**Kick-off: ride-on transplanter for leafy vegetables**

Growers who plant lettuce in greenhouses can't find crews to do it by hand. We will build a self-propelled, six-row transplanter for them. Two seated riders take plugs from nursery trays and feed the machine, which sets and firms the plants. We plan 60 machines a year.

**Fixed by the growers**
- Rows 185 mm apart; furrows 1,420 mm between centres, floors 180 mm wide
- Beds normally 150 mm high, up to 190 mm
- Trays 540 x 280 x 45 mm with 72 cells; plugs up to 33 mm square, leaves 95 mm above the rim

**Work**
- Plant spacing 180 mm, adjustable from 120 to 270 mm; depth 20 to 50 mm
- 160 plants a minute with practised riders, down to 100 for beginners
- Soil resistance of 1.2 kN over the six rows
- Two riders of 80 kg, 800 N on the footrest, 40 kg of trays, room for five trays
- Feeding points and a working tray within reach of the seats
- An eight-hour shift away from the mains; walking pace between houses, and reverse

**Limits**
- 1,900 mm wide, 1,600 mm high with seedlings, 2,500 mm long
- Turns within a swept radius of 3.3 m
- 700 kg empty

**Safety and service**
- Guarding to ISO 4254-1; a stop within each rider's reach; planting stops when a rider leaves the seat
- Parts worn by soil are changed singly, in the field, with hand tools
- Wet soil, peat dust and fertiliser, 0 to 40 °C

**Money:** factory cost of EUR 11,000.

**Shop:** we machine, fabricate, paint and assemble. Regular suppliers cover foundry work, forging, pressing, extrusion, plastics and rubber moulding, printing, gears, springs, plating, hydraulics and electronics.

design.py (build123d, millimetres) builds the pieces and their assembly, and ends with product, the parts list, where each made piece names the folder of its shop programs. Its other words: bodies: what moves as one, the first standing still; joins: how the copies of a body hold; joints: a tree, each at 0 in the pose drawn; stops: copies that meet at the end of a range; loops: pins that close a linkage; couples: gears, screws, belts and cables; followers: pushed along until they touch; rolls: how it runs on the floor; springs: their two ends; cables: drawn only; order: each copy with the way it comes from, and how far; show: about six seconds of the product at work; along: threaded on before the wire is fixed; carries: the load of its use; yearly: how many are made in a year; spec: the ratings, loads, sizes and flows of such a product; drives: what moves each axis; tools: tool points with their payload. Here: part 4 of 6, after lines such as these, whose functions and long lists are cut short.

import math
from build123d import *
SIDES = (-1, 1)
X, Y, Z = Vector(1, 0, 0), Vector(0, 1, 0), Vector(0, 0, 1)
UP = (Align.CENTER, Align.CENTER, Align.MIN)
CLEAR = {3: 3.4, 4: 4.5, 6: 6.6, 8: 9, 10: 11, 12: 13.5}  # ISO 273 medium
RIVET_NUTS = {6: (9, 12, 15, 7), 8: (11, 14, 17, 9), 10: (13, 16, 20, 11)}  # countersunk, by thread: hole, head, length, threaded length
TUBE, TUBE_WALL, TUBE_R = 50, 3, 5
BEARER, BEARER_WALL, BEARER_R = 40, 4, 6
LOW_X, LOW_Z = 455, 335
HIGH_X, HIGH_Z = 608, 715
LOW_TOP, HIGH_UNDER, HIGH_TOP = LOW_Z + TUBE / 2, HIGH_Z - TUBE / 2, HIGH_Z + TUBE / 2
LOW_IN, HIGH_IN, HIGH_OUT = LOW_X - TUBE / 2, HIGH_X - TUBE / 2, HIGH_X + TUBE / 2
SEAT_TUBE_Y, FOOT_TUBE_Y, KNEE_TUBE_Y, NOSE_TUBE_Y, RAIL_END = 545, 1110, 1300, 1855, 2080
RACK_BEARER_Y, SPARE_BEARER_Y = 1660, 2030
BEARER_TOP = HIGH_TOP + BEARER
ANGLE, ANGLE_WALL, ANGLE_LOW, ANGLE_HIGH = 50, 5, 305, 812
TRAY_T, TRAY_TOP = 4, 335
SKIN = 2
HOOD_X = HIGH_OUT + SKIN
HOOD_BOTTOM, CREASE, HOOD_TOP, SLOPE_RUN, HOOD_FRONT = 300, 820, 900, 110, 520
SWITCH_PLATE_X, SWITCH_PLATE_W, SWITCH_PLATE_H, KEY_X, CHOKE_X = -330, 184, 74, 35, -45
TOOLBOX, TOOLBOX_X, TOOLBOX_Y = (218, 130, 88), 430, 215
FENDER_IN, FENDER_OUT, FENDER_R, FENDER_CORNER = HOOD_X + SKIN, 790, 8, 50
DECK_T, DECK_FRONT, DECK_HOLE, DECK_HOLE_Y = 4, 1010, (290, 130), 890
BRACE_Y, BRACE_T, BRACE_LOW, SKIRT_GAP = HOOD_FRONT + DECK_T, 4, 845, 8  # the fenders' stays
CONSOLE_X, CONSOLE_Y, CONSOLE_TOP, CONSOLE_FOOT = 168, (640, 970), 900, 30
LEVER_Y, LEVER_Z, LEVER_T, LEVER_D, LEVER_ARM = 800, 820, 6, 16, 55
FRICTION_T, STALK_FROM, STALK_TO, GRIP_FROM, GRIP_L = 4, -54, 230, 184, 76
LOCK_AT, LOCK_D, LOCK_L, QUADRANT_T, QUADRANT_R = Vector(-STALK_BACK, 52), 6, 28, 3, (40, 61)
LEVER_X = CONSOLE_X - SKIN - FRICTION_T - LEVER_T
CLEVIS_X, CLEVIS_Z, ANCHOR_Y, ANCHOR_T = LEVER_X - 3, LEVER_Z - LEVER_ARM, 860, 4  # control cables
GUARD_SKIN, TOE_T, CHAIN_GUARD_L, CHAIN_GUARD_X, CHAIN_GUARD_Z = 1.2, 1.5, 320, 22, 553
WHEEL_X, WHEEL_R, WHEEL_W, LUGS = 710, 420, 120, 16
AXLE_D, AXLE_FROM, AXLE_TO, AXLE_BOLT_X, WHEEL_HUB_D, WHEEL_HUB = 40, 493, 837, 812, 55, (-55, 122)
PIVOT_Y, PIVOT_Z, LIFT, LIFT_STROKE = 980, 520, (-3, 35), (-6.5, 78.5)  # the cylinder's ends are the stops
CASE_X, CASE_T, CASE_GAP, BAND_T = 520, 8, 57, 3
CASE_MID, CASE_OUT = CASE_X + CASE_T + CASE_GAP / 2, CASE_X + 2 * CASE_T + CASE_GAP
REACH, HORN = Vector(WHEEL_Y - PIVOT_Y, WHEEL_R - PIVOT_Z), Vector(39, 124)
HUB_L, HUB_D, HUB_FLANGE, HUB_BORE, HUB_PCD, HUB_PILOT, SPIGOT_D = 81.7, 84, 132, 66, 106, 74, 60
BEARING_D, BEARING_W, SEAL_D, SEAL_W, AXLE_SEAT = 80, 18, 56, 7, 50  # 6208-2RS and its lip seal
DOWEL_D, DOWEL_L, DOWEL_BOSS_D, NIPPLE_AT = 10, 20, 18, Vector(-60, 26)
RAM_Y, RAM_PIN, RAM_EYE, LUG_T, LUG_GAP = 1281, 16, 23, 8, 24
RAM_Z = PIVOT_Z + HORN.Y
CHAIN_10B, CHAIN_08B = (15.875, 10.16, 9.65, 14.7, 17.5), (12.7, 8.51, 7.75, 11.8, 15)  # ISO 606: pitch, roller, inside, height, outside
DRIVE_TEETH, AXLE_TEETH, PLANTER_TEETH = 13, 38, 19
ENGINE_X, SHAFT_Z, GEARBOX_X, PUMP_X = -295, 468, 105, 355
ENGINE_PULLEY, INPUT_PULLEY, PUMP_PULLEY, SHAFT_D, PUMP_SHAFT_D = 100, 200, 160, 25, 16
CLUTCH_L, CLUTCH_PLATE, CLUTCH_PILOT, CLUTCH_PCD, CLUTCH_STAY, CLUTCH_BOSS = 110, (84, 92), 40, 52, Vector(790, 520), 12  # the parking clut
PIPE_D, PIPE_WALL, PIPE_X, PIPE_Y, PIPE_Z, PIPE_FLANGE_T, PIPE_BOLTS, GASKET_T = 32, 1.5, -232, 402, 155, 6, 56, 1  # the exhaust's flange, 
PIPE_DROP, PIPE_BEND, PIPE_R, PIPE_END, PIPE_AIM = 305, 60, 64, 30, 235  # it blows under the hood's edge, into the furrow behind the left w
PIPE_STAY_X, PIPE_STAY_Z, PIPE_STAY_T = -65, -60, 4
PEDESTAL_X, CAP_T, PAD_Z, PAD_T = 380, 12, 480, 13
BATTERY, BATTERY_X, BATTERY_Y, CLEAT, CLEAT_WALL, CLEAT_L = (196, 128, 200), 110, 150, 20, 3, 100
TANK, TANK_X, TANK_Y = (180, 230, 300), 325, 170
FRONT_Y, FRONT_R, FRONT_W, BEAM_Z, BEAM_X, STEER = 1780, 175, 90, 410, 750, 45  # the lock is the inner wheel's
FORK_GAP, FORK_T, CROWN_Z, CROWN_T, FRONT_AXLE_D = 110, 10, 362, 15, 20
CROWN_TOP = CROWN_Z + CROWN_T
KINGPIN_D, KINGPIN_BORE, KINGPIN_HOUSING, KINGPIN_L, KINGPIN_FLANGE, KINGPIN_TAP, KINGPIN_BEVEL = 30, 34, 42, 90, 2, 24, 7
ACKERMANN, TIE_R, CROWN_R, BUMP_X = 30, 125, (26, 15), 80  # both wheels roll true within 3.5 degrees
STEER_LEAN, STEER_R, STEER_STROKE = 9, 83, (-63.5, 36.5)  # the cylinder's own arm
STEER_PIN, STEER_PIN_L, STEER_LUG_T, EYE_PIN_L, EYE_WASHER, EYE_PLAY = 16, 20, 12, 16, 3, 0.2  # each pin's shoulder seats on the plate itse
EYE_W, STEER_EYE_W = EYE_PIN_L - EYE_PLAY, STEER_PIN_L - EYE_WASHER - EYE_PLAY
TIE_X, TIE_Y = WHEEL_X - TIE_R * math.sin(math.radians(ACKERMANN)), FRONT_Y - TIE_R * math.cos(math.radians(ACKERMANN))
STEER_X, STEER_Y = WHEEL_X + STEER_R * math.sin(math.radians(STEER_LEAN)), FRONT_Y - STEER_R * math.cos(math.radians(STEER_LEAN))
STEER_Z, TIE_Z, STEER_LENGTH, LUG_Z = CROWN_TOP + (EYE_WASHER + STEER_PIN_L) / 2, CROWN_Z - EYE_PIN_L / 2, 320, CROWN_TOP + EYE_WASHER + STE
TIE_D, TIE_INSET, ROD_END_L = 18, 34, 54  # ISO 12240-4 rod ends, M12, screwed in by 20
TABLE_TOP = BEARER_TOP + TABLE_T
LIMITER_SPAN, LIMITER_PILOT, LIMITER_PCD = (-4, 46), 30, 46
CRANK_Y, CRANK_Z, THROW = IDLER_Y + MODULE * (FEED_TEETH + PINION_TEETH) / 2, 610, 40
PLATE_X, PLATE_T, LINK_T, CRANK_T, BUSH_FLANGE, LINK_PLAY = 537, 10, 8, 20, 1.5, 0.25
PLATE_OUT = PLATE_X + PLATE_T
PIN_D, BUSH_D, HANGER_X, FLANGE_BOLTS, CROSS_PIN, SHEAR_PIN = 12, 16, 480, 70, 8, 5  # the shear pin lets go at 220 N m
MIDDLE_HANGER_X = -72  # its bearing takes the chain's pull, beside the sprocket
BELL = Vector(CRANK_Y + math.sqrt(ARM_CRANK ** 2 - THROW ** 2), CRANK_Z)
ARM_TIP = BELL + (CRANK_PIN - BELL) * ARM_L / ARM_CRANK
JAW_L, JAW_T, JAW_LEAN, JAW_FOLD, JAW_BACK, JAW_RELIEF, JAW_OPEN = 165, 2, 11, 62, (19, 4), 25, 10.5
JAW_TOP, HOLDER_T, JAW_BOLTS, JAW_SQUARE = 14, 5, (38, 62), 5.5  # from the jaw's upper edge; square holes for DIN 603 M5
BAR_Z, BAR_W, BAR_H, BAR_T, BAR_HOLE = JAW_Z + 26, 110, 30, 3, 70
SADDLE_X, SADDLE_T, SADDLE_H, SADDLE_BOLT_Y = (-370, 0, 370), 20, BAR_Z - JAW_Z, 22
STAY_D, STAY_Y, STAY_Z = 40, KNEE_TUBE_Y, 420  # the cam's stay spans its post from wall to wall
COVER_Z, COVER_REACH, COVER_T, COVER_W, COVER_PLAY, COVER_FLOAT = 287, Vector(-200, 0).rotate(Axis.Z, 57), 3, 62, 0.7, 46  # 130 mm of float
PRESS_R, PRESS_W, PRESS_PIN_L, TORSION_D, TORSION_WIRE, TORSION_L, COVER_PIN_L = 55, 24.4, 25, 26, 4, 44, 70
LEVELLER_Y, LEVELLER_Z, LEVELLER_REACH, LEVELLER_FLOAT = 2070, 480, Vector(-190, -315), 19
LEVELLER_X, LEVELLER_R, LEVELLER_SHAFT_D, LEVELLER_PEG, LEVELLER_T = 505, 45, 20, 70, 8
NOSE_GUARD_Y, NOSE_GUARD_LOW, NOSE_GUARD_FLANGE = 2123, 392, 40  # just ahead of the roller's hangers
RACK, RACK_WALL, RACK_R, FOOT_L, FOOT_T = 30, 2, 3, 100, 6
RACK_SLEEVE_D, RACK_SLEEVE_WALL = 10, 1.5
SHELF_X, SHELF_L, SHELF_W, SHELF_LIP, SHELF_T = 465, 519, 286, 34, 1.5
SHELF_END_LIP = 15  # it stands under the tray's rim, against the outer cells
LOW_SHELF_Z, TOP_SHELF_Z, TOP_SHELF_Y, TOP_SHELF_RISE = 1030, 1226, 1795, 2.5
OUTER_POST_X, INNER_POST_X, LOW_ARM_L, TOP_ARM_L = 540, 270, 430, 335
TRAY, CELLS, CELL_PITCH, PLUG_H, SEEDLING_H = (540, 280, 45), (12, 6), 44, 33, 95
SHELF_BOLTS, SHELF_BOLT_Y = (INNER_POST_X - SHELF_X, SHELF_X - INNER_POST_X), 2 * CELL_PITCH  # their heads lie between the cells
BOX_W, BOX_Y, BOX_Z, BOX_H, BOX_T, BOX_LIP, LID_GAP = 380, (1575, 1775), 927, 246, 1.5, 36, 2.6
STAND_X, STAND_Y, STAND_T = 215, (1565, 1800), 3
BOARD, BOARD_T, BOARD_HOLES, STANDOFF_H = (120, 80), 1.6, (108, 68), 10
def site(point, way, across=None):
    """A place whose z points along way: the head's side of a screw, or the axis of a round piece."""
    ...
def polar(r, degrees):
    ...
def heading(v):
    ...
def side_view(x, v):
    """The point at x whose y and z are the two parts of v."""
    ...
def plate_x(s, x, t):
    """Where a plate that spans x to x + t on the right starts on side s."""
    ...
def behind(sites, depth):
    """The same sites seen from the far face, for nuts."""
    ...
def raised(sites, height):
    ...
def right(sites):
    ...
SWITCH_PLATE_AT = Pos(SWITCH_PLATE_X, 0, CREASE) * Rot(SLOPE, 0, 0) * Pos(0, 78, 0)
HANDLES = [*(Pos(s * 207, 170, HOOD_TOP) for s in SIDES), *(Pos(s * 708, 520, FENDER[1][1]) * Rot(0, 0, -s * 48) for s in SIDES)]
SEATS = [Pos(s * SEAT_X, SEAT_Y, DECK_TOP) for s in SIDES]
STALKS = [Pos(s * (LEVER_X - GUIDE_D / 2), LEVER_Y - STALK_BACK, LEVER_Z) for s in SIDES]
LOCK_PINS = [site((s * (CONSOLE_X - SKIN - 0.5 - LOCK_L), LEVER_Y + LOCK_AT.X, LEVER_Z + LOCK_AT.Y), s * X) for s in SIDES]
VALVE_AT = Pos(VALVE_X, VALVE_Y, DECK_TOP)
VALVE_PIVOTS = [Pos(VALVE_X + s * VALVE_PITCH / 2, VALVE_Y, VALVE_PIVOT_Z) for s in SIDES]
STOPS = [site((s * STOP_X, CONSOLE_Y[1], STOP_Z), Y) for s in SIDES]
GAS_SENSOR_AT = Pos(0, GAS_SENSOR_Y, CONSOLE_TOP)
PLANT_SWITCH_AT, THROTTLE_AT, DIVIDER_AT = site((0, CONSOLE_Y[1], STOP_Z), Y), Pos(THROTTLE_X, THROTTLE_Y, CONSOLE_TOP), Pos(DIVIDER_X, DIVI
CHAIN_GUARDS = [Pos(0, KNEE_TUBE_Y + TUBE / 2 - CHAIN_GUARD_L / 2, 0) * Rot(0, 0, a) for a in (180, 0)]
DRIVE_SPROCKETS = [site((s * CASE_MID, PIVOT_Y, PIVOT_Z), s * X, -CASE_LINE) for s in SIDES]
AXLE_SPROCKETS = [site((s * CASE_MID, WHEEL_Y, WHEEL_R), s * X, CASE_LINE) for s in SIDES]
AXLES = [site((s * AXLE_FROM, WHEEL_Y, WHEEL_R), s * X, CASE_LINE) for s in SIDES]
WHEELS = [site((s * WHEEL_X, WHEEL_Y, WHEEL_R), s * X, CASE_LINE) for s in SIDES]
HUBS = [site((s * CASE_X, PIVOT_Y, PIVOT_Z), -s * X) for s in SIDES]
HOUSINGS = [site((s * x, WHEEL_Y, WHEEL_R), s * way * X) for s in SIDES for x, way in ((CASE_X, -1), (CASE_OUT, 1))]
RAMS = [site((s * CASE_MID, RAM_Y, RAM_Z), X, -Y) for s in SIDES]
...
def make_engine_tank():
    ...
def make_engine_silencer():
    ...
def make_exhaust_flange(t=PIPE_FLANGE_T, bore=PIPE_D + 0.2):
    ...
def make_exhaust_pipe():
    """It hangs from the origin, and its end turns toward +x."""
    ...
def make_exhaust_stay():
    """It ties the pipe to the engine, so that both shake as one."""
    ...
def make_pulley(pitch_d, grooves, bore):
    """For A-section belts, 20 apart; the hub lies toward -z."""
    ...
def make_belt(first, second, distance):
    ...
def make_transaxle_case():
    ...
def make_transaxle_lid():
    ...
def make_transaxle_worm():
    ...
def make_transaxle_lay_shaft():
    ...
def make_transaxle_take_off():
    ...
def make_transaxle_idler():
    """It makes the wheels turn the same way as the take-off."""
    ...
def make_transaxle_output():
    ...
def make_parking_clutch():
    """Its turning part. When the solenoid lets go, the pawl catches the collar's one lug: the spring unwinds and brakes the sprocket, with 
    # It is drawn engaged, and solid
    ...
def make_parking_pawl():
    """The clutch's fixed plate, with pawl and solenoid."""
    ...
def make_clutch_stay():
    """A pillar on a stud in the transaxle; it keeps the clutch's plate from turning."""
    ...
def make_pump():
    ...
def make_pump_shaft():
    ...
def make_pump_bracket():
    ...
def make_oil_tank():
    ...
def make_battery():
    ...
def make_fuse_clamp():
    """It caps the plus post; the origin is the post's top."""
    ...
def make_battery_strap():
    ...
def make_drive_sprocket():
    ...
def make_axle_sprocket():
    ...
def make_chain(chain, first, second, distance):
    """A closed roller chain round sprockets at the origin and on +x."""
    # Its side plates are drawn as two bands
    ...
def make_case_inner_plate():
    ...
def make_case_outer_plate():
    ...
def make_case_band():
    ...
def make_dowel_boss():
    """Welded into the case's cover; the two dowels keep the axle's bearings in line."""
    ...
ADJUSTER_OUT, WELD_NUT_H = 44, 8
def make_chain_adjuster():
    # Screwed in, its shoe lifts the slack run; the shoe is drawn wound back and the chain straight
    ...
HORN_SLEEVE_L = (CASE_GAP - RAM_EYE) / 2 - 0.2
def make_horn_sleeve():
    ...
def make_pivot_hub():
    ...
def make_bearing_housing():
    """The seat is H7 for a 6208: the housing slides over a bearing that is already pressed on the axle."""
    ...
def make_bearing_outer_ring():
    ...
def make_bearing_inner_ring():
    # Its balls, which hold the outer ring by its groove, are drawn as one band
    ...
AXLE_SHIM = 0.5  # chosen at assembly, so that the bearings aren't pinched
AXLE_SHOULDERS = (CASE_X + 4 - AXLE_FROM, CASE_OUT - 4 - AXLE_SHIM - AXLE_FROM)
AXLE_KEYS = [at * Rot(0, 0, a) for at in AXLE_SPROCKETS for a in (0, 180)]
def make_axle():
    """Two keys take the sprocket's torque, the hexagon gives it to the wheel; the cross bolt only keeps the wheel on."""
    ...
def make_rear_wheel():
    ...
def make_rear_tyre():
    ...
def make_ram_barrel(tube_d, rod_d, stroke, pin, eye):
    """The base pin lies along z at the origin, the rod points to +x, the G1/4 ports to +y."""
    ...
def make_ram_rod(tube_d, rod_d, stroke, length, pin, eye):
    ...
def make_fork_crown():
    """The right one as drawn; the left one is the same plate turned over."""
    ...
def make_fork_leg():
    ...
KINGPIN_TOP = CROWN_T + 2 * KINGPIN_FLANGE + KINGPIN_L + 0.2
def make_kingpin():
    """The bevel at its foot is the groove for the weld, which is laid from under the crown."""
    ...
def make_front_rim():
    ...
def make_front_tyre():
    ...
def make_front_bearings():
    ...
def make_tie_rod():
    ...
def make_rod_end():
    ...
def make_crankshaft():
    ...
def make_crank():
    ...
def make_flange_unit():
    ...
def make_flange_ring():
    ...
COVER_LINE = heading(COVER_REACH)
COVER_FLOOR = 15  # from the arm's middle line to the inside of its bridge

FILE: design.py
COVER_LEGS = ((-24, LOW_Z - TUBE / 2 - COVER_T - COVER_Z - TORSION_WIRE / 2), tuple(polar(48, COVER_LINE) + polar(COVER_FLOOR - TORSION_WIRE / 2, COVER_LINE + 90))[:2])
COVER_LEG_X = [s * (TORSION_L - TORSION_WIRE - 1) / 2 for s in SIDES]


def make_covering_arm():
    """A channel along x with its pivot along y; the two horns at the pivot meet the bracket at the ends of the float."""
    half, length = COVER_W / 2, COVER_REACH.length
    under = LOW_Z - TUBE / 2 - 2 * COVER_T - COVER_Z + math.sqrt(COVER_T ** 2 - (COVER_T - COVER_PLAY) ** 2) - 0.02  # in the bracket's bend
    local = lambda p: (p.rotate(Axis.Z, -COVER_LINE).X, -p.rotate(Axis.Z, -COVER_LINE).Y)
    low, high = Vector(18, under), Vector(-18, under).rotate(Axis.Z, COVER_FLOAT)
    root = 2 * COVER_T - COVER_FLOOR - COVER_T
    cheek = outline((-4, root), (75, root), (length + 13, root - 2, 9), (length + 13, 14, 11), (40, 15), local(high), local(polar(15, 135)), local(polar(15, 85)), local(low), local(Vector(24, 10)))
    with BuildPart() as arm:
        bridge = Plane.XY.offset(-COVER_FLOOR - COVER_T)
        extrude(bridge * outline((0, 2 * COVER_T - half), (60, 2 * COVER_T - half), (60, half - 2 * COVER_T), (0, half - 2 * COVER_T)), COVER_T)
        bend(bridge, (0, 2 * COVER_T - half), (60, 2 * COVER_T - half), 90, COVER_T)
        bend(bridge, (60, half - 2 * COVER_T), (0, half - 2 * COVER_T), 90, COVER_T)
        for y in (-half, half - COVER_T):
            extrude(Pos(0, y, 0) * (Plane.XZ * cheek), COVER_T, dir=Y)
        holes([site((0, half, 0), Y)], PIN_D + 0.2, COVER_W + 1)
        holes([site((length, half, 0), Y)], 10.2, COVER_W + 1)
    return arm.part


def make_covering_spring():
    # A torsion spring on the arm's pivot; its coils are drawn as a ring
    with BuildPart() as spring:
        rod((-TORSION_L / 2, 0, 0), (TORSION_L / 2, 0, 0), TORSION_D)
        for x, tip, start in zip(COVER_LEG_X, COVER_LEGS, (polar(10.7, 70), polar(10.7, COVER_LINE + 90))):
            rod(side_view(x, start), side_view(x, Vector(tip)), TORSION_WIRE)
        rod((-TORSION_L / 2, 0, 0), (TORSION_L / 2, 0, 0), TORSION_D - 2 * TORSION_WIRE, Mode.SUBTRACT)
    return spring.part


def make_press_wheel():
    bore, a, b = PIN_D / 2 + 0.1, 0.3, 0.3 + PRESS_W
    with BuildPart() as wheel:
        turn((bore, a), (13, a), (13, 10), (PRESS_R - 14, 10), (PRESS_R - 14, a + 2), (PRESS_R - 8, a + 2), (PRESS_R, b - 2, 2), (PRESS_R - 7, b), (PRESS_R - 10, 14), (13, 14), (13, b), (bore, b))
    return wheel.part


def make_leveller_hanger():
    """The ends of its curved slot stop the roller. It also shuts the planter's swing links in from the side."""
    top = HIGH_TOP - LEVELLER_Z
    with BuildPart() as hanger:
        plate(outline((-115, -32, 24), (50, -32, 24), (50, top - 4, 8), (-115, top - 4, 8)), LEVELLER_T)
        pierce([(0, 0)], LEVELLER_SHAFT_D + 0.3)
        with BuildSketch(Plane.YZ):
            SlotArc(Edge.make_three_point_arc(*(polar(LEVELLER_PEG, 89.9 - f * (LEVELLER_FLOAT - 0.2)) for f in (0, 0.5, 1))), 13.3)
        extrude(amount=LEVELLER_T, mode=Mode.SUBTRACT)
        holes(right(LEVELLER_BOLTS), CLEAR[8], LEVELLER_T + 1, LEVELLER_AT * Pos(HIGH_OUT, 0, 0))
        holes(NOSE_GUARD_SCREWS[2:4], 6, LEVELLER_T + 2, LEVELLER_AT * Pos(HIGH_OUT, 0, 0))
    return hanger.part


def make_nose_guard():
    """It covers the planter's swing links from the front, and from above between the upper rails."""
    t, x, inner = GUARD_SKIN, HIGH_OUT + LEVELLER_T - GUARD_SKIN, HIGH_IN - 1
    wall, low, high = Plane.XZ.offset(-NOSE_GUARD_Y), NOSE_GUARD_LOW, HIGH_TOP - 2 * t
    step, rear = [NOSE_GUARD_Y - 2 * t - y for y in (RAIL_END + 1, NOSE_TUBE_Y + TUBE / 2 + 2)]
    with BuildPart() as guard:
        extrude(wall * outline((-x, low), (x, low), (x, high), (-x, high)), t, dir=wall.z_dir)
        flange(wall, (1 - x, low), (x - 1, low), 90, t, 15)
        for a, b in (((x, low + 1), (x, high - 1)), ((-x, high - 1), (-x, low + 1))):
            flange(wall, a, b, 90, t, NOSE_GUARD_FLANGE)
        roof = bend(wall, (x - 1, high), (1 - x, high), 90, t)
        extrude(roof * outline((1 - x, 0), (x - 1, 0), (x - 1, step), (inner, step), (inner, rear), (-inner, rear), (-inner, step), (1 - x, step)), t, dir=roof.z_dir)
        holes(NOSE_GUARD_SCREWS, CLEAR[6], 2)
    return guard.part


def make_leveller_shaft():
    with BuildPart() as shaft:
        rod((-HIGH_OUT - LEVELLER_T - 3, 0, 0), (HIGH_OUT + LEVELLER_T + 3, 0, 0), LEVELLER_SHAFT_D)
    return shaft.part


def make_leveller_arm():
    with BuildPart() as arm:
        plate(wrap(((0, 0), 22), (LEVELLER_REACH, 15)), LEVELLER_T)
        pierce([(0, 0)], LEVELLER_SHAFT_D + 0.2)
        pierce([LEVELLER_REACH], CLEAR[10])
    return arm.part


def make_leveller_stop():
    with BuildPart() as stop:
        plate(wrap(((0, 0), 20), ((0, LEVELLER_PEG), 13)), LEVELLER_T)
        pierce([(0, 0)], LEVELLER_SHAFT_D + 0.2)
        pierce([(0, LEVELLER_PEG)], 8)
    return stop.part


def make_leveller_roller():
    h = LEVELLER_X - 8
    with BuildPart() as roller:
        turn((10.03, -h), (LEVELLER_R, -h, 3), (LEVELLER_R, h, 3), (10.03, h), (10.03, h - 18), (LEVELLER_R - 2, h - 18), (LEVELLER_R - 2, 18 - h), (10.03, 18 - h))
    return roller.part


def make_leveller_axle():
    h = LEVELLER_X
    with BuildPart() as axle:
        turn((0, 22 - h), (5, 22 - h), (5, -h), (13, -h), (13, 7.8 - h), (10, 7.8 - h), (10, h - 7.8), (13, h - 7.8), (13, h), (5, h), (5, h - 22), (0, h - 22))
    return axle.part


# Racks and control box

def rack_tube(way, start, end):
    tube(way, start, end, RACK, RACK_WALL, RACK_R)


def make_rack_foot():
    with BuildPart() as foot:
        with BuildSketch():
            RectangleRounded(FOOT_L, BEARER + 4, 5)
        extrude(amount=FOOT_T)
        holes(RACK_BOLTS[:2], CLEAR[8], FOOT_T + 1, RACK_FEET[0])
    return foot.part


def make_outer_rack_post():
    with BuildPart() as post:
        rack_tube(Z, FOOT_T, LOW_SHELF_Z - RACK - BEARER_TOP)
    return post.part


def make_lower_shelf_arm():
    with BuildPart() as arm:
        rack_tube(X, -LOW_ARM_L / 2, LOW_ARM_L / 2)
        holes([Pos(x, 0, RACK / 2) for x in SHELF_BOLTS], RACK_SLEEVE_D + 0.1, RACK + 1)
    return arm.part


INNER_POST_L = TOP_SHELF_Z - RACK / math.cos(math.radians(TOP_SHELF_RISE)) - HIGH_TOP


def make_inner_rack_post():
    with BuildPart() as post:
        rack_tube(Z, FOOT_T, INNER_POST_L + 5)
        split(bisect_by=Plane(Pos(0, 0, INNER_POST_L) * Rot(0, -TOP_SHELF_RISE, 0)), keep=Keep.BOTTOM)
    return post.part


def make_top_shelf_bearer():
    with BuildPart() as bearer:
        rack_tube(Y, -SHELF_W / 2, SHELF_W / 2)
        holes([Pos(0, j * SHELF_BOLT_Y, RACK / 2) for j in SIDES], RACK_SLEEVE_D + 0.1, RACK + 1)
    return bearer.part


TOP_ARM_X = 145


def make_top_shelf_arm():
    with BuildPart() as arm:
        rack_tube(X, -TOP_ARM_L / 2, TOP_ARM_L / 2)
        holes(right(LIP_BOLTS), RACK_SLEEVE_D + 0.1, RACK + 1, TOP_ARMS[1])
    return arm.part


TOP_ARMS = [at * Pos(s * TOP_ARM_X, -SHELF_W / 2 - RACK / 2, 4) for s, at in zip(SIDES, TOP_FRAMES)]


def make_rack_sleeve():
    with BuildPart() as sleeve:
        Cylinder(RACK_SLEEVE_D / 2, RACK, align=UP)
        Cylinder(RACK_SLEEVE_D / 2 - RACK_SLEEVE_WALL, RACK, align=UP, mode=Mode.SUBTRACT)
    return sleeve.part

def make_shelf():
    """One pattern of holes serves all six places."""
    x, y = SHELF_L / 2 - 2 * SHELF_T, SHELF_W / 2 - 2 * SHELF_T
    with BuildPart() as shelf:
        extrude(outline((-x, -y), (x, -y), (x, y), (-x, y)), SHELF_T)
        for a, b, lip in (((1 - x, -y), (x - 1, -y), SHELF_LIP), ((x - 1, y), (1 - x, y), SHELF_LIP), ((x, 1 - y), (x, y - 1), SHELF_END_LIP), ((-x, y - 1), (-x, 1 - y), SHELF_END_LIP)):
            flange(Plane.XY, a, b, 90, SHELF_T, lip, 3)
        holes([Pos(x, j * SHELF_BOLT_Y, SHELF_T) for x in SHELF_BOLTS for j in (-1, 0, 1)], CLEAR[6], 2)
        for at, bolts in zip(SHELVES[4:], (LIP_BOLTS[:2], LIP_BOLTS[2:])):
            holes(bolts, CLEAR[6], RACK + 3, at)
    return shelf.part


def make_tray():
    w, d, h = TRAY
    with BuildPart() as part:
        extrude(Pos(0, 0, h - 2) * outline((-w / 2, -d / 2, 8), (w / 2, -d / 2, 8), (w / 2, d / 2, 8), (-w / 2, d / 2, 8)), 2)
        cell = lambda low, high, z0, z1: Solid.make_loft([Wire.make_rect(size, size, Plane.XY.offset(z)) for size, z in ((low, z0), (high, z1))], True)
        with GridLocations(CELL_PITCH, CELL_PITCH, *CELLS):
            add(cell(22, 41, 0, h - 2))
            add(cell(20, 39.5, 1, h), mode=Mode.SUBTRACT)
    return part.part


def make_seedlings():
    """A tray's plugs, each with four leaves."""
    h, tufts = TRAY[2], []
    for tall in (0.75, 0.9, 1, 0.82, 0.95):
        top = h + SEEDLING_H * tall
        pair = outline((-2, PLUG_H - 2), (2, PLUG_H - 2), (14, h + 14), (28, top - 30), (27, top - 8), (18, top), (7, top - 10), (0, h + 30), (-7, top - 22), (-18, top - 12), (-27, top - 20), (-28, top - 40), (-14, h + 12))
        with BuildPart() as tuft:
            add(Solid.make_loft([Wire.make_rect(size, size, Plane.XY.offset(z)) for size, z in ((19.9, 1), (33, PLUG_H))], True))
            for angle in (45, 135):
                extrude(Rot(0, 0, angle) * (Plane.XZ * pair), 0.5, both=True)
        tufts.append(tuft.part.solid())
    places = GridLocations(CELL_PITCH, CELL_PITCH, *CELLS).local_locations
    return Part(Compound([tufts[k * k % 7 % 5].moved(at * Rot(0, 0, 90 * (k % 3))) for k, at in enumerate(places)]).wrapped)


def make_box_stand():
    wall, x, (rear, front), drop = Plane.XY.offset(BOX_Z - STAND_T), STAND_X - 2 * STAND_T, STAND_Y, BOX_Z - TABLE_TOP
    half = (front - rear) / 2 - 4
    with BuildPart() as stand:
        extrude(wall * outline((-x, rear + 6), (x, rear + 6), (x, front), (-x, front)), STAND_T)
        for a, b in (((x, rear + 8), (x, front)), ((-x, front), (-x, rear + 8))):
            leg = bend(wall, a, b, -90, STAND_T)
            extrude(leg * outline((-half, 0), (half, 0), (half, drop - 4 * STAND_T), (-half, drop - 4 * STAND_T)), STAND_T, dir=leg.z_dir)
            flange(leg, (half, drop - 4 * STAND_T), (-half, drop - 4 * STAND_T), 90, STAND_T, 35)
        flange(wall, (2 - x, rear + 6), (x - 2, rear + 6), -90, STAND_T, 28)
        holes(STAND_SCREWS, CLEAR[6], 4)
        nut_holes("Box stand-1")
    return stand.part


def make_box_body():
    x = BOX_W / 2
    with BuildPart() as body:
        extrude(Pos(0, BOX_Y[0], 0) * (Plane.XZ * folded([(-x, BOX_TOP), (-x, BOX_Z), (x, BOX_Z), (x, BOX_TOP)], BOX_T)), BOX_Y[1] - BOX_Y[0], dir=Y)
        holes(BOX_SCREWS, CLEAR[6], 2)
        holes(BOARD_SCREWS, 4.2, 15)  # for clinch standoffs
    return body.part


def box_wall():
    x = BOX_W / 2
    extrude(Plane.XZ * outline((-x, 0, 2 * BOX_T), (x, 0, 2 * BOX_T), (x, BOX_H), (-x, BOX_H)), BOX_T, dir=Y)
    holes([site((s * 30, 0, BOX_H - BOX_LIP - 52), -Y) for s in SIDES], 4.1, 2)


def make_box_rear_wall():
    with BuildPart() as wall:
        box_wall()
    return wall.part


def make_box_front_wall():
    with BuildPart() as wall:
        box_wall()
        holes([GLAND_AT], 20.3, 2, Pos(0, BOX_Y[1], BOX_Z))
    return wall.part


def make_box_lid():
    wall, x, rear, front = Plane.XY.offset(BOX_TOP), BOX_W / 2, BOX_Y[0] - LID_GAP, BOX_Y[1] + LID_GAP
    with BuildPart() as lid:
        extrude(wall * outline((-x, rear), (x, rear), (x, front), (-x, front)), BOX_T)
        for a, b, h in (((1 - x, rear), (x - 1, rear), BOX_LIP), ((x - 1, front), (1 - x, front), BOX_LIP), ((x, rear + 1), (x, front - 1), 14), ((-x, front - 1), (-x, rear + 1), 14)):
            flange(wall, a, b, -90, BOX_T, h, 3)
        holes(CATCH_RIVETS, 4.1, 4.5)
    return lid.part


def make_latch():
    with BuildPart() as latch:
        block((-40, -62, 0), (40, -42, 2.5), 1)
        block((-16, -82, 0), (16, -12, 13), 3)
        block((-10, -16, CATCH_Z + 5), (10, 12, CATCH_Z + 8))  # its loop
        holes(LATCH_RIVETS[:2], 4.1, 3, LATCHES[0])
    return latch.part


def make_latch_catch():
    with BuildPart() as catch:
        block((-38, 8, CATCH_Z), (38, 24, CATCH_Z + 2.5), 1)
        block((-8, 8, CATCH_Z + 2), (8, 12, CATCH_Z + 5))
        holes(CATCH_RIVETS[:2], 4.1, 3, LATCHES[0])
    return catch.part


def make_interlock_board():
    with BuildPart() as board:
        with BuildSketch():
            Rectangle(*BOARD)
            with GridLocations(*BOARD_HOLES, 2, 2):
                Circle(1.6, mode=Mode.SUBTRACT)
        extrude(amount=BOARD_T)
    return board.part


# Standard parts

def socket(across, top, depth):
    with BuildSketch(mode=Mode.PRIVATE) as hexagon:
        RegularPolygon(across / 2, 6, major_radius=False)
    extrude(Pos(0, 0, top) * hexagon.sketch, -depth, mode=Mode.SUBTRACT)


def cap_screw(d, length):
    head, key = {6: (10, 5), 8: (13, 6), 10: (16, 8), 12: (18, 10), 20: (30, 17)}[d]
    with BuildPart() as screw:
        turn((0, -length), (d / 2, -length), (d / 2, 0), (head / 2, 0), (head / 2, d), (0, d))
        socket(key, d, 0.55 * d)
    return screw.part


def button_screw(d, length):
    head, high, key = {3: (5.7, 1.65, 2), 4: (7.6, 2.2, 2.5), 6: (10.5, 3.3, 4), 8: (14, 4.4, 5), 10: (17.5, 5.5, 6)}[d]
    with BuildPart() as screw:
        turn((0, -length), (d / 2, -length), (d / 2, 0), (head / 2, 0), (head / 2, 0.15 * high), (0.4 * head, 0.6 * high), (0.22 * head, high), (0, high))
        socket(key, high, 0.6 * high)
    return screw.part


def set_screw(d, length):
    with BuildPart() as screw:
        rod((0, 0, -length), (0, 0, 0), d)
        socket(d / 2, 0, d / 2)
    return screw.part


SHOULDER_THREADS = {12: (10, 16, 18, 9), 16: (12, 18, 24, 11)}  # ISO 7379: thread, its length, head across and high


def shoulder_screw(d, length):
    """The shoulder stands on z = 0 and the thread points down."""
    m, thread, head, high = SHOULDER_THREADS[d]
    with BuildPart() as screw:
        turn((0, -thread), (m / 2, -thread), (m / 2, 0), (d / 2 - 0.02, 0), (d / 2 - 0.02, length), (head / 2, length), (head / 2, length + high), (0, length + high))
        socket(d / 2, length + high, 5)
    return screw.part


def nut(d, thin=False):
    across, high, collar = {4: (7, 3.2, 1.8), 6: (10, 5.2, 1.8), 8: (13, 6.8, 2.4), 10: (16, 8.4, 3), 12: (18, 10.8, 3.6), 20: (30, 18, 6)}[d]
    with BuildPart() as part:
        with BuildSketch():
            RegularPolygon(across / 2, 6, major_radius=False)
        extrude(amount=d / 2 if thin else high)
        if not thin:
            Cylinder(0.45 * across, high + collar, align=UP)
        Cylinder(d / 2, 60, mode=Mode.SUBTRACT)
    return part.part


def make_jaw_bolt():
    """DIN 603, M5 x 16."""
    with BuildPart() as bolt:
        turn((0, -16), (2.5, -16), (2.5, 0), (6.5, 0), (4, 2.4, 6), (0, 3))
        block((-2.5, -2.5, -3.5), (2.5, 2.5, 0))
    return bolt.part


def make_jaw_nut():
    """DIN 6923, M5."""
    with BuildPart() as part:
        Cone(5.9, 4.6, 1.6, align=UP)
        extrude(hexagon(8), 5)
        Cylinder(2.5, 20, mode=Mode.SUBTRACT)
    return part.part


def make_weld_nut():
    """DIN 929, M10."""
    with BuildPart() as part:
        extrude(hexagon(17), WELD_NUT_H)
        Cylinder(5, 30, mode=Mode.SUBTRACT)
    return part.part


def make_grease_nipple():
    """DIN 71412 A, M6."""
    with BuildPart() as nipple:
        turn((0, -5.5), (3, -5.5), (3, 3), (2.45, 4.4), (2.45, 5.8), (3.25, 6.8), (3.25, 7.9), (1.6, 10.5), (0, 10.5))
        extrude(hexagon(7), 3)
    return nipple.part


def rivet_nut(d):
    # Its head lies flush at z = 0; drawn without the collar that setting folds up behind the wall
    hole, head, length, threaded = RIVET_NUTS[d]
    r, neck = hole / 2, d / 2 + 0.6
    with BuildPart() as part:
        turn((d / 2, -length), (r, -length), (r, r - head / 2), (head / 2, 0), (neck, 0), (neck, threaded - length), (d / 2, threaded - length))
    return part.part


def rivet_nut_sites(d):
    return [at for nuts in RIVETED.values() for at in nuts.get(d, [])]


def ring(bore, outside, length):
    with BuildPart() as part:
        Cylinder(outside / 2, length, align=UP)
        Cylinder(bore / 2, length, align=UP, mode=Mode.SUBTRACT)
    return part.part


def flanged_bush(bore, outside, length, rim, thick):
    """The flange stands on z = 0 and the sleeve points down."""
    with BuildPart() as bush:
        turn((bore / 2 + 0.02, -length), (outside / 2 + 0.022, -length), (outside / 2 + 0.022, 0), (rim / 2, 0), (rim / 2, thick), (bore / 2 + 0.02, thick))
    return bush.part


def parallel_key(d, length):
    width, deep, high = KEYS[d]
    with BuildPart() as key:
        with BuildSketch():
            SlotOverall(length, width)
        extrude(amount=deep + high - 0.3)
    return key.part


def rivet(d, grip):
    with BuildPart() as part:
        turn((0, -grip - 2.4), (2.2, -grip - 1.7), (3.5, -grip), (d / 2, -grip), (d / 2, 0), (3.5, 0), (2.2, 1.7), (0, 2.4))
    return part.part


def dowel(d, length):
    with BuildPart() as pin:
        Cylinder(d / 2, length, align=UP)
        chamfer(pin.edges().filter_by(GeomType.CIRCLE), d / 10)
    return pin.part


def pair(x, t, y=0, z=0):
    """The left and the right place of a plate that spans x to x + t on the right."""
    return [Pos(plate_x(s, x, t), y, z) for s in SIDES]


def copies(part, places):
    return [at * part for at in places]


def hub_screw(at, d, z):
    return at * site((0, d / 2 + 10, z), Y)


SET_SCREWS = [*(hub_screw(at, d, -19) for at, d in zip(PULLEYS, (SHAFT_D, SHAFT_D, PUMP_SHAFT_D))), *(hub_screw(at, SHAFT_D, 14) for at in DRIVE_SPROCKETS),
              hub_screw(PTO_SPROCKET_AT, SHAFT_D, CLUTCH_L - 8), *(hub_screw(at, AXLE_SEAT, 14) for at in AXLE_SPROCKETS)]
SLEEVES = raised(LEVELLER_BOLTS, -LEVELLER_T - TUBE) + raised(RACK_BOLTS[4:], -FOOT_T - TUBE) + raised(NOSE_BOLTS, -12 - TUBE)
RACK_SLEEVES = raised(SHELF_SCREWS[4:], -SHELF_T - RACK) + raised(LIP_BOLTS, -RACK)
ANCHORS = [site((s * CLEVIS_X, ANCHOR_Y, CLEVIS_Z), Y, s * X) for s in SIDES]
SADDLE_UNDER = behind(SADDLE_BOLTS, BAR_T + 2 * SADDLE_H)
ARM_TILT = Rot(heading(ARM_TIP - BELL), 0, 0)
KINGPIN_BUSHES = [at * site((0, 0, CROWN_T + KINGPIN_FLANGE + k * KINGPIN_L), (2 * k - 1) * Z) for at in KINGPINS for k in (0, 1)]
KINGPIN_TOPS = raised(KINGPINS, KINGPIN_TOP)
FRONT_BOLTS = raised(FRONT_WHEELS, FORK_GAP / 2 + FORK_T)
EYE_PINS = [site((s * TIE_X, TIE_Y, CROWN_Z), -Z) for s in SIDES]
STEER_PINS = [Pos(STEER_X, STEER_Y, CROWN_TOP), site((STEER_X - STEER_LENGTH, STEER_Y, LUG_Z), -Z)]
SHAFT_ENDS = raised(JAW_BUSHES[:2] + JAW_BUSHES[3:], 2)
PINION_TOP = PINION_AT * Pos(0, 0, LIMITER_SPAN[1])
COVER_PINS = [at * site((-COVER_PIN_L / 2, 0, 0), X) for at in COVER_UNITS]
LEVELLER_SCREWS = [LEVELLER_ROLLER_AT * site((0, 0, s * (LEVELLER_X + LEVELLER_T)), s * Z) for s in SIDES]
SWITCHES = [SWITCH_PLATE_AT * Pos(x, 0, SKIN) for x in (KEY_X, CHOKE_X)]
LEVER_STACK = SKIN + FRICTION_T + LEVER_T
STALK_TAILS = behind(STALKS, -STALK_FROM)
QUADRANTS = pair(CONSOLE_X - SKIN - QUADRANT_T, QUADRANT_T, LEVER_Y, LEVER_Z)
JAW_NUTS = behind(JAW_SCREWS, JAW_T + HOLDER_T)

if __name__ == "__main__":
    m6x12, m6x16, m6x20, m8x20 = button_screw(6, 12), button_screw(6, 16), button_screw(6, 20), cap_screw(8, 20)
    nut6, nut8, nut10, nut12, thin12 = nut(6), nut(8), nut(10), nut(12), nut(12, thin=True)
    link_pin, link_bush = shoulder_screw(PIN_D, 10), flanged_bush(PIN_D, BUSH_D, LINK_T, 22, BUSH_FLANGE)
    assembly = Compound(children=[
        *copies(make_lower_rail(), [Pos(s * LOW_X, 0, LOW_Z) for s in SIDES]),  # Lower rail
        Pos(-HIGH_X, 0, HIGH_Z) * make_upper_rail_left(),  # Upper rail left-1
        Pos(HIGH_X, 0, HIGH_Z) * make_upper_rail_right(),  # Upper rail right-1
        Pos(0, SEAT_TUBE_Y, LOW_Z) * make_gearbox_cross_tube(),  # Gearbox cross tube-1
        *copies(make_lower_cross_tube(), [Pos(0, y, LOW_Z) for y in (PIVOT_Y, KNEE_TUBE_Y, FOOT_TUBE_Y)]),  # Lower cross tube
        *copies(make_post(), [Pos(s * LOW_X, y, LOW_TOP) for y in (SEAT_TUBE_Y, KNEE_TUBE_Y) for s in SIDES]),  # Post
        Pos(0, SEAT_TUBE_Y, HIGH_Z) * make_seat_cross_tube(),  # Seat cross tube-1
        Pos(0, KNEE_TUBE_Y, HIGH_Z) * make_knee_cross_tube(),  # Knee cross tube-1
        Pos(0, NOSE_TUBE_Y, HIGH_Z) * make_nose_cross_tube(),  # Nose cross tube-1
        Pos(0, RACK_BEARER_Y, BEARER_TOP - BEARER / 2) * make_rack_bearer(),  # Rack bearer-1
        Pos(0, SPARE_BEARER_Y, BEARER_TOP - BEARER / 2) * make_spare_bearer(),  # Spare bearer-1
        *copies(make_bolt_sleeve(), SLEEVES),  # Bolt sleeve
        *copies(make_rear_angle(), REAR_ANGLES),  # Rear angle
        Pos(-HIGH_OUT, SKIN, ANGLE_LOW) * make_corner_post_left(),  # Corner post left-1
        Pos(HIGH_OUT, SKIN, ANGLE_LOW) * make_corner_post_right(),  # Corner post right-1
        Location() * make_engine_tray(),  # Engine tray-1
        Location() * make_floor_tray(),  # Floor tray-1
        *copies(make_battery_cleat(), [Pos(BATTERY_X + s * (BATTERY[0] / 2 + 0.2), BATTERY_Y, TRAY_TOP) * Rot(0, 0, -s * 90) for s in SIDES]),  # Battery cleat
        *copies(make_pedestal(), [Pos(s * PEDESTAL_X, PIVOT_Y, LOW_TOP) for s in SIDES]),  # Pedestal
        *copies(make_pedestal_cap(), [Pos(s * PEDESTAL_X, PIVOT_Y, PAD_Z - CAP_T) for s in SIDES]),  # Pedestal cap
        *copies(make_ram_lug(), [at for x in (CASE_MID - LUG_GAP / 2 - LUG_T, CASE_MID + LUG_GAP / 2) for at in pair(x, LUG_T, RAM_Y, RAM_Z)]),  # Ram lug
        Pos(0, FRONT_Y, BEAM_Z) * make_front_beam(),  # Front beam-1
        *copies(make_kingpin_housing(), raised(KINGPINS, CROWN_T + KINGPIN_FLANGE)),  # Kingpin housing
        *copies(make_crank_hanger(), [*pair(HANGER_X, PLATE_T), Pos(MIDDLE_HANGER_X, 0, 0)]),  # Crank hanger
        *copies(make_swing_bracket(), pair(PLATE_X, PLATE_T)),  # Swing bracket
        Pos(STEER_X - STEER_LENGTH, STEER_Y, LUG_Z) * make_steering_lug(),  # Steering lug-1
        *copies(make_steering_stop(), pair(WHEEL_X - BUMP_X - PLATE_T, PLATE_T, FRONT_Y)),  # Steering stop
        Pos(0, KNEE_TUBE_Y + TUBE / 2, 0) * make_toe_plate(),  # Toe plate-1
        Pos(LOW_X + TUBE / 2, STAY_Y, STAY_Z) * make_cam_stay(),  # Cam stay-1
        *copies(make_covering_bracket(), COVER_UNITS),  # Covering bracket
        *copies(rivet_nut(6), rivet_nut_sites(6)),  # Rivet nut M6
        *copies(rivet_nut(8), rivet_nut_sites(8)),  # Rivet nut M8
        *copies(rivet_nut(10), rivet_nut_sites(10)),  # Rivet nut M10
        *copies(make_grommet(), GROMMETS),  # Grommet

        Location() * make_rear_panel(),  # Rear panel-1
        Location() * make_side_panel_left(),  # Side panel left-1
        Location() * make_side_panel_right(),  # Side panel right-1
        Location() * make_hood_lid(),  # Hood lid-1
        SWITCH_PLATE_AT * make_switch_plate(),  # Switch plate-1
        SWITCHES[0] * make_key_switch(),  # Key switch-1
        SWITCHES[1] * make_choke_knob(),  # Choke knob-1
        *copies(make_handle(), HANDLES),  # Handle
        Pos(TOOLBOX_X, TOOLBOX_Y, HOOD_TOP) * make_toolbox(),  # Toolbox-1
        Location() * make_fender_left(),  # Fender left-1
        Location() * make_fender_right(),  # Fender right-1
        *copies(make_fender_cheek(), pair(HOOD_X, SKIN)),  # Fender cheek
        *copies(make_fender_skirt(), pair(FENDER_OUT, SKIN)),  # Fender skirt
        *copies(make_fender_stay(), [Pos(0, BRACE_Y + BRACE_T / 2, 0) * Rot(0, 0, a) for a in (180, 0)]),  # Fender stay
        *copies(button_screw(8, 20), BRACE_BOLTS),  # Fender stay bolt
        *copies(nut8, behind(BRACE_BOLTS, BRACE_T + DECK_T)),  # Fender stay nut
        *copies(ring(8.4, 16, 1.6), PANEL_SCREWS),  # Panel washer
        *copies(button_screw(8, 20), raised(PANEL_SCREWS, 1.6)),  # Panel screw
        *copies(ring(10.5, 20, 2), STRIP_SCREWS),  # Strip washer
        *copies(button_screw(10, 25), raised(STRIP_SCREWS, 2)),  # Strip screw
        *copies(button_screw(8, 20), SIDE_SCREWS),  # Side screw
        *copies(m6x20, FENDER_SCREWS),  # Fender screw
        *copies(button_screw(4, 10), PLATE_SCREWS),  # Switch plate screw
        *copies(nut(4), behind(PLATE_SCREWS, 2 * SKIN)),  # Switch plate nut
        *copies(ring(22, 29, 5), behind([*SWITCHES, *STOPS, PLANT_SWITCH_AT, THROTTLE_AT], SKIN)),  # Panel nut
        *copies(m6x12, HANDLE_SCREWS),  # Handle screw
        *copies(m6x12, TOOLBOX_SCREWS),  # Toolbox screw

        Location() * make_deck(),  # Deck-1
        Pos(0, DECK_HOLE_Y, HIGH_TOP) * make_edge_trim(),  # Edge trim-1
        *copies(make_seat(), SEATS),  # Seat
        Location() * make_console(),  # Console-1
        *copies(make_console_side(), pair(CONSOLE_X - SKIN, SKIN)),  # Console side
        *copies(make_cable_anchor(), ANCHORS),  # Cable anchor
        QUADRANTS[0] * make_clutch_quadrant(),  # Clutch quadrant-1
        QUADRANTS[1] * make_gear_quadrant(),  # Gear quadrant-1
        *copies(make_lever_plate(), pair(LEVER_X, LEVER_T, LEVER_Y, LEVER_Z)),  # Lever plate
        *copies(make_lever_guide(), STALKS),  # Lever guide
        *copies(make_lever_stalk(), STALKS),  # Lever stalk
        *copies(dowel(LOCK_D, LOCK_L), LOCK_PINS),  # Lock pin
        *copies(make_lever_spring(), raised(STALKS, STALK_FROM)),  # Lever spring
        *copies(ring(10.5, 20, 2), STALK_TAILS),  # Stalk washer
        *copies(cap_screw(10, 16), raised(STALK_TAILS, 2)),  # Stalk screw
        *copies(make_grip(), raised(STALKS, GRIP_FROM)),  # Lever grip
        *copies(ring(10.3, 44, FRICTION_T), behind(LEVER_BOLTS, SKIN)),  # Friction disc
        *copies(button_screw(10, 25), LEVER_BOLTS),  # Lever bolt
        *copies(ring(10.5, 20, 0.5), behind(LEVER_BOLTS, LEVER_STACK)),  # Lever wave washer
        *copies(nut10, behind(LEVER_BOLTS, LEVER_STACK + 0.5)),  # Lever nut
        VALVE_AT * make_valve(),  # Control valve-1
        VALVE_PIVOTS[0] * make_valve_lever(0),  # Lift lever-1
        VALVE_PIVOTS[1] * make_valve_lever(1),  # Steering lever-1
        *copies(make_grip(50, 13, 25), [at * valve_knob_site(k) for k, at in enumerate(VALVE_PIVOTS)]),  # Valve knob
        *copies(make_stop_button(), STOPS),  # Stop button
        PLANT_SWITCH_AT * make_planting_switch(),  # Planting switch-1
        THROTTLE_AT * make_throttle_knob(),  # Throttle knob-1
        GAS_SENSOR_AT * make_gas_sensor(),  # Gas sensor-1
        DIVIDER_AT * make_flow_divider(),  # Flow divider-1
        *copies(button_screw(8, 16), DIVIDER_SCREWS),  # Divider screw
        Location() * make_footboard(),  # Footboard-1
        *copies(make_chain_guard(), CHAIN_GUARDS),  # Chain guard
        Location() * make_side_guard_left(),  # Side guard left-1
        Location() * make_side_guard_right(),  # Side guard right-1
        Location() * make_front_guard(),  # Front guard-1
        *copies(m6x16, SIDE_GUARD_SCREWS + GUARD_FOOT_SCREWS),  # Side guard screw
        *copies(m6x16, FRONT_GUARD_SCREWS),  # Front guard screw
        *copies(m6x20, DECK_SCREWS),  # Deck screw
        *copies(cap_screw(8, 16), SEAT_SCREWS + VALVE_SCREWS),  # Seat screw
        *copies(m6x16, CONSOLE_SCREWS),  # Console screw
        *copies(m6x20, FOOT_SCREWS),  # Footboard screw
        *copies(m6x16, CHAIN_GUARD_SCREWS),  # Chain guard screw

        ENGINE_AT * make_engine_block(),  # Engine block-1
        ENGINE_AT * make_engine_shaft(),  # Engine shaft-1
        ENGINE_AT * make_engine_shroud(),  # Engine shroud-1
        STARTER_AT * make_engine_starter(),  # Engine recoil starter-1
        STARTER_AT * make_engine_badge(),  # Engine starter cap-1
        ENGINE_AT * make_engine_air_cleaner(),  # Engine air cleaner-1
        ENGINE_AT * make_engine_tank(),  # Engine fuel tank-1
        ENGINE_AT * make_engine_silencer(),  # Engine silencer-1
        *copies(m6x12, COVER_SCREWS),  # Engine cover screw

        PIPE_AT * Pos(0, 0, -GASKET_T) * make_exhaust_flange(GASKET_T, PIPE_D - 2 * PIPE_WALL),  # Exhaust gasket-1
        PIPE_AT * Pos(0, 0, -GASKET_T - PIPE_FLANGE_T) * make_exhaust_flange(),  # Exhaust flange-1
        PIPE_AT * Pos(0, 0, -GASKET_T) * Rot(0, 0, PIPE_AIM) * make_exhaust_pipe(),  # Exhaust pipe-1
        ENGINE_AT * Pos(PIPE_X, PIPE_Y, PIPE_STAY_Z) * make_exhaust_stay(),  # Exhaust stay-1
        *copies(m8x20, PIPE_SCREWS),  # Exhaust screw
        *copies(ring(10.5, 20, 2), ENGINE_SCREWS),  # Engine washer
        *copies(cap_screw(10, 25), raised(ENGINE_SCREWS, 2)),  # Engine screw
        PULLEYS[0] * make_pulley(ENGINE_PULLEY, 1, SHAFT_D),  # Engine pulley-1
        PULLEYS[1] * make_pulley(INPUT_PULLEY, 2, SHAFT_D),  # Input pulley-1
        PULLEYS[2] * make_pulley(PUMP_PULLEY, 1, PUMP_SHAFT_D),  # Pump pulley-1
        PULLEYS[0] * make_belt(ENGINE_PULLEY, INPUT_PULLEY, GEARBOX_X - ENGINE_X),  # Engine belt-1
        PULLEYS[1] * make_belt(INPUT_PULLEY, PUMP_PULLEY, PUMP_X - GEARBOX_X),  # Pump belt-1
        *copies(parallel_key(SHAFT_D, KEY_L), [key_site(at, SHAFT_D, PULLEY_KEY_Z) for at in PULLEYS[:2]]),  # Shaft key
        key_site(PULLEYS[2], PUMP_SHAFT_D, PULLEY_KEY_Z) * parallel_key(PUMP_SHAFT_D, KEY_L),  # Pump key-1
        *copies(parallel_key(AXLE_SEAT, AXLE_KEY_L), [key_site(at, AXLE_SEAT, 0) for at in AXLE_KEYS]),  # Axle key
        *copies(set_screw(6, 10), SET_SCREWS),  # Set screw
        Location() * make_transaxle_case(),  # Transaxle case-1
        Location() * make_transaxle_lid(),  # Transaxle lid-1
        Location() * make_transaxle_worm(),  # Transaxle worm-1
        Location() * make_transaxle_lay_shaft(),  # Transaxle lay shaft-1
        Location() * make_transaxle_take_off(),  # Transaxle take-off-1
        Location() * make_transaxle_idler(),  # Transaxle idler-1
        Location() * make_transaxle_output(),  # Transaxle output-1
        *copies(cap_screw(12, 25), PAD_SCREWS),  # Pad screw
        *copies(cap_screw(8, 75), NOSE_BOLTS),  # Nose bolt
        *copies(nut8, behind(NOSE_BOLTS, 12 + TUBE)),  # Nose nut
        PUMP_AT * make_pump(),  # Pump-1
        PUMP_AT * make_pump_shaft(),  # Pump shaft-1
        Location() * make_pump_bracket(),  # Pump bracket-1
        *copies(cap_screw(8, 30), PUMP_SCREWS),  # Pump screw
        *copies(ring(8.4, 16, 1.6), BRACKET_SCREWS),  # Pump bracket washer
        *copies(cap_screw(8, 25), raised(BRACKET_SCREWS, 1.6)),  # Pump bracket screw
        Pos(TANK_X, TANK_Y, TRAY_TOP) * make_oil_tank(),  # Oil tank-1
        *copies(cap_screw(8, 16), TANK_SCREWS),  # Tank screw
        Pos(BATTERY_X, BATTERY_Y, TRAY_TOP) * make_battery(),  # Battery-1
        Pos(POSTS[0]) * make_fuse_clamp(),  # Fuse clamp-1
        Pos(BATTERY_X, BATTERY_Y, TRAY_TOP) * make_battery_strap(),  # Battery strap-1
        *copies(m6x16, STRAP_SCREWS),  # Strap screw

        *copies(make_pivot_hub(), HUBS),  # Pivot hub
        *copies(ring(SPIGOT_D + 0.08, HUB_BORE + 0.08, 25), [at * Pos(0, 0, z) for at in HUBS for z in (-CASE_T, HUB_L - 26)]),  # Pivot bush
        *copies(make_case_inner_plate(), pair(CASE_X, CASE_T, PIVOT_Y, PIVOT_Z)),  # Case inner plate
        *copies(make_case_outer_plate(), pair(CASE_OUT - CASE_T, CASE_T, PIVOT_Y, PIVOT_Z)),  # Case outer plate
        *copies(make_case_band(), pair(CASE_X + CASE_T, CASE_GAP, PIVOT_Y, PIVOT_Z)),  # Case band
        *copies(make_dowel_boss(), raised(DOWELS, CASE_T)),  # Dowel boss
        *copies(dowel(DOWEL_D, DOWEL_L), DOWELS),  # Case dowel
        *copies(make_weld_nut(), ADJUSTERS),  # Weld nut
        *copies(make_chain_adjuster(), ADJUSTERS),  # Chain adjuster
        *copies(nut(10, thin=True), raised(ADJUSTERS, WELD_NUT_H)),  # Adjuster nut
        *copies(make_grease_nipple(), NIPPLES),  # Grease nipple
        *copies(ring(55, 75, 11), behind(HUBS, CASE_T + 0.3)),  # Pivot nut
        *copies(make_bearing_housing(), HOUSINGS),  # Bearing housing
        *copies(make_bearing_outer_ring(), raised(HOUSINGS, -4)),  # Axle bearing outer ring
        *copies(make_bearing_inner_ring(), raised(HOUSINGS, -4)),  # Axle bearing inner ring
        *copies(ring(AXLE_D, SEAL_D, SEAL_W), raised(HOUSINGS, BEARING_W)),  # Axle seal
        *copies(make_axle(), AXLES),  # Axle
        *copies(ring(AXLE_D + 0.1, AXLE_SEAT, AXLE_SHIM), raised(AXLES, AXLE_SHOULDERS[1])),  # Axle shim
        *copies(make_drive_sprocket(), DRIVE_SPROCKETS),  # Drive sprocket
        *copies(make_axle_sprocket(), AXLE_SPROCKETS),  # Axle sprocket
        *copies(make_chain(CHAIN_10B, DRIVE_TEETH, AXLE_TEETH, REACH.length), [at * Rot(0, 0, 180) for at in DRIVE_SPROCKETS]),  # Drive chain
        *copies(m8x20, HUB_SCREWS),  # Hub screw
        *copies(m8x20, HOUSING_SCREWS),  # Housing screw
        *copies(cap_screw(8, 75), CASE_SCREWS),  # Case screw
        *copies(make_rear_wheel(), WHEELS),  # Rear wheel
        *copies(make_rear_tyre(), [site(at.position, s * X) for s, at in zip(SIDES, WHEELS)]),  # Rear tyre
        *copies(cap_screw(12, 70), WHEEL_BOLTS),  # Wheel bolt
        *copies(nut12, behind(WHEEL_BOLTS, WHEEL_HUB_D)),  # Wheel nut
        *copies(make_ram_barrel(42, 20, LIFT_STROKE, RAM_PIN, RAM_EYE), RAMS),  # Lift cylinder
        *copies(make_ram_rod(42, 20, LIFT_STROKE, RAM_LENGTH, RAM_PIN, RAM_EYE), RAMS),  # Lift rod
        *copies(shoulder_screw(RAM_PIN, CASE_GAP + CASE_T), HORN_PINS),  # Horn pin
        *copies(thin12, behind(HORN_PINS, CASE_T)),  # Horn nut
        *copies(make_horn_sleeve(), [at * Pos(0, 0, z) for at in HORN_PINS for z in (0, CASE_GAP - HORN_SLEEVE_L)]),  # Horn sleeve
        *copies(shoulder_screw(RAM_PIN, LUG_GAP + 2 * LUG_T), RAM_PINS),  # Ram pin
        *copies(nut12, behind(RAM_PINS, 0)),  # Ram nut

        *copies(make_fork_crown(), [KINGPINS[0] * Pos(0, 0, CROWN_T) * Rot(0, 180, 0), KINGPINS[1]]),  # Fork crown
        *copies(make_fork_leg(), [Pos(s * WHEEL_X + plate_x(f, FORK_GAP / 2, FORK_T), FRONT_Y, FRONT_R) for s in SIDES for f in SIDES]),  # Fork leg
        *copies(make_kingpin(), KINGPINS),  # Kingpin
        *copies(flanged_bush(KINGPIN_D, KINGPIN_BORE, 24, KINGPIN_HOUSING, KINGPIN_FLANGE), KINGPIN_BUSHES),  # Kingpin bush
        *copies(ring(13, 37, 3), KINGPIN_TOPS),  # Kingpin washer
        *copies(cap_screw(12, 20), raised(KINGPIN_TOPS, 3)),  # Kingpin screw
        *copies(make_front_rim(), FRONT_WHEELS),  # Front rim
        *copies(make_front_tyre(), FRONT_WHEELS),  # Front tyre
        *copies(make_front_bearings(), FRONT_WHEELS),  # Front bearings
        *copies(cap_screw(FRONT_AXLE_D, 160), FRONT_BOLTS),  # Front axle bolt
        *copies(nut(FRONT_AXLE_D), behind(FRONT_BOLTS, FORK_GAP + 2 * FORK_T)),  # Front axle nut
        Pos(0, TIE_Y, TIE_Z) * make_tie_rod(),  # Tie rod-1
        *copies(make_rod_end(), ROD_ENDS),  # Rod end
        *copies(thin12, [at * site((TIE_INSET, 0, 0), -X) for at in ROD_ENDS]),  # Rod end nut
        STEER_RAM_AT * Rot(180, 0, 0) * make_ram_barrel(35, 16, STEER_STROKE, STEER_PIN, STEER_EYE_W),  # Steering cylinder-1
        STEER_RAM_AT * make_ram_rod(35, 16, STEER_STROKE, STEER_LENGTH, STEER_PIN, STEER_EYE_W),  # Steering rod-1
        *copies(ring(17, 30, EYE_WASHER), STEER_PINS),  # Eye washer
        *copies(shoulder_screw(STEER_PIN, STEER_PIN_L), STEER_PINS),  # Steering pin
        *copies(shoulder_screw(PIN_D, EYE_PIN_L), EYE_PINS),  # Eye pin

        Pos(0, CRANK_Y, CRANK_Z) * make_crankshaft(),  # Crankshaft-1
        *copies(make_crank(), pair(PLATE_OUT - CRANK_T, CRANK_T, CRANK_Y, CRANK_Z)),  # Crank
        *copies(make_flange_unit(), FLANGE_UNITS),  # Flange unit housing
        *copies(make_flange_ring(), FLANGE_UNITS),  # Flange unit inner ring
        *copies(set_screw(6, 5), GRUB_SCREWS),  # Grub screw
        *copies(cap_screw(10, 25), FLANGE_SCREWS),  # Flange unit screw
        PTO_SPROCKET_AT * make_parking_clutch(),  # Parking clutch-1
        PTO_SPROCKET_AT * make_parking_pawl(),  # Parking pawl-1
        key_site(PTO_SPROCKET_AT, SHAFT_D, CLUTCH_KEY_Z) * parallel_key(SHAFT_D, CLUTCH_KEY_L),  # Clutch key-1
        *copies(make_clutch_stay(), behind([CLUTCH_STAY_SCREW], CLUTCH_PLATE[1] - CLUTCH_PLATE[0])),  # Clutch stay
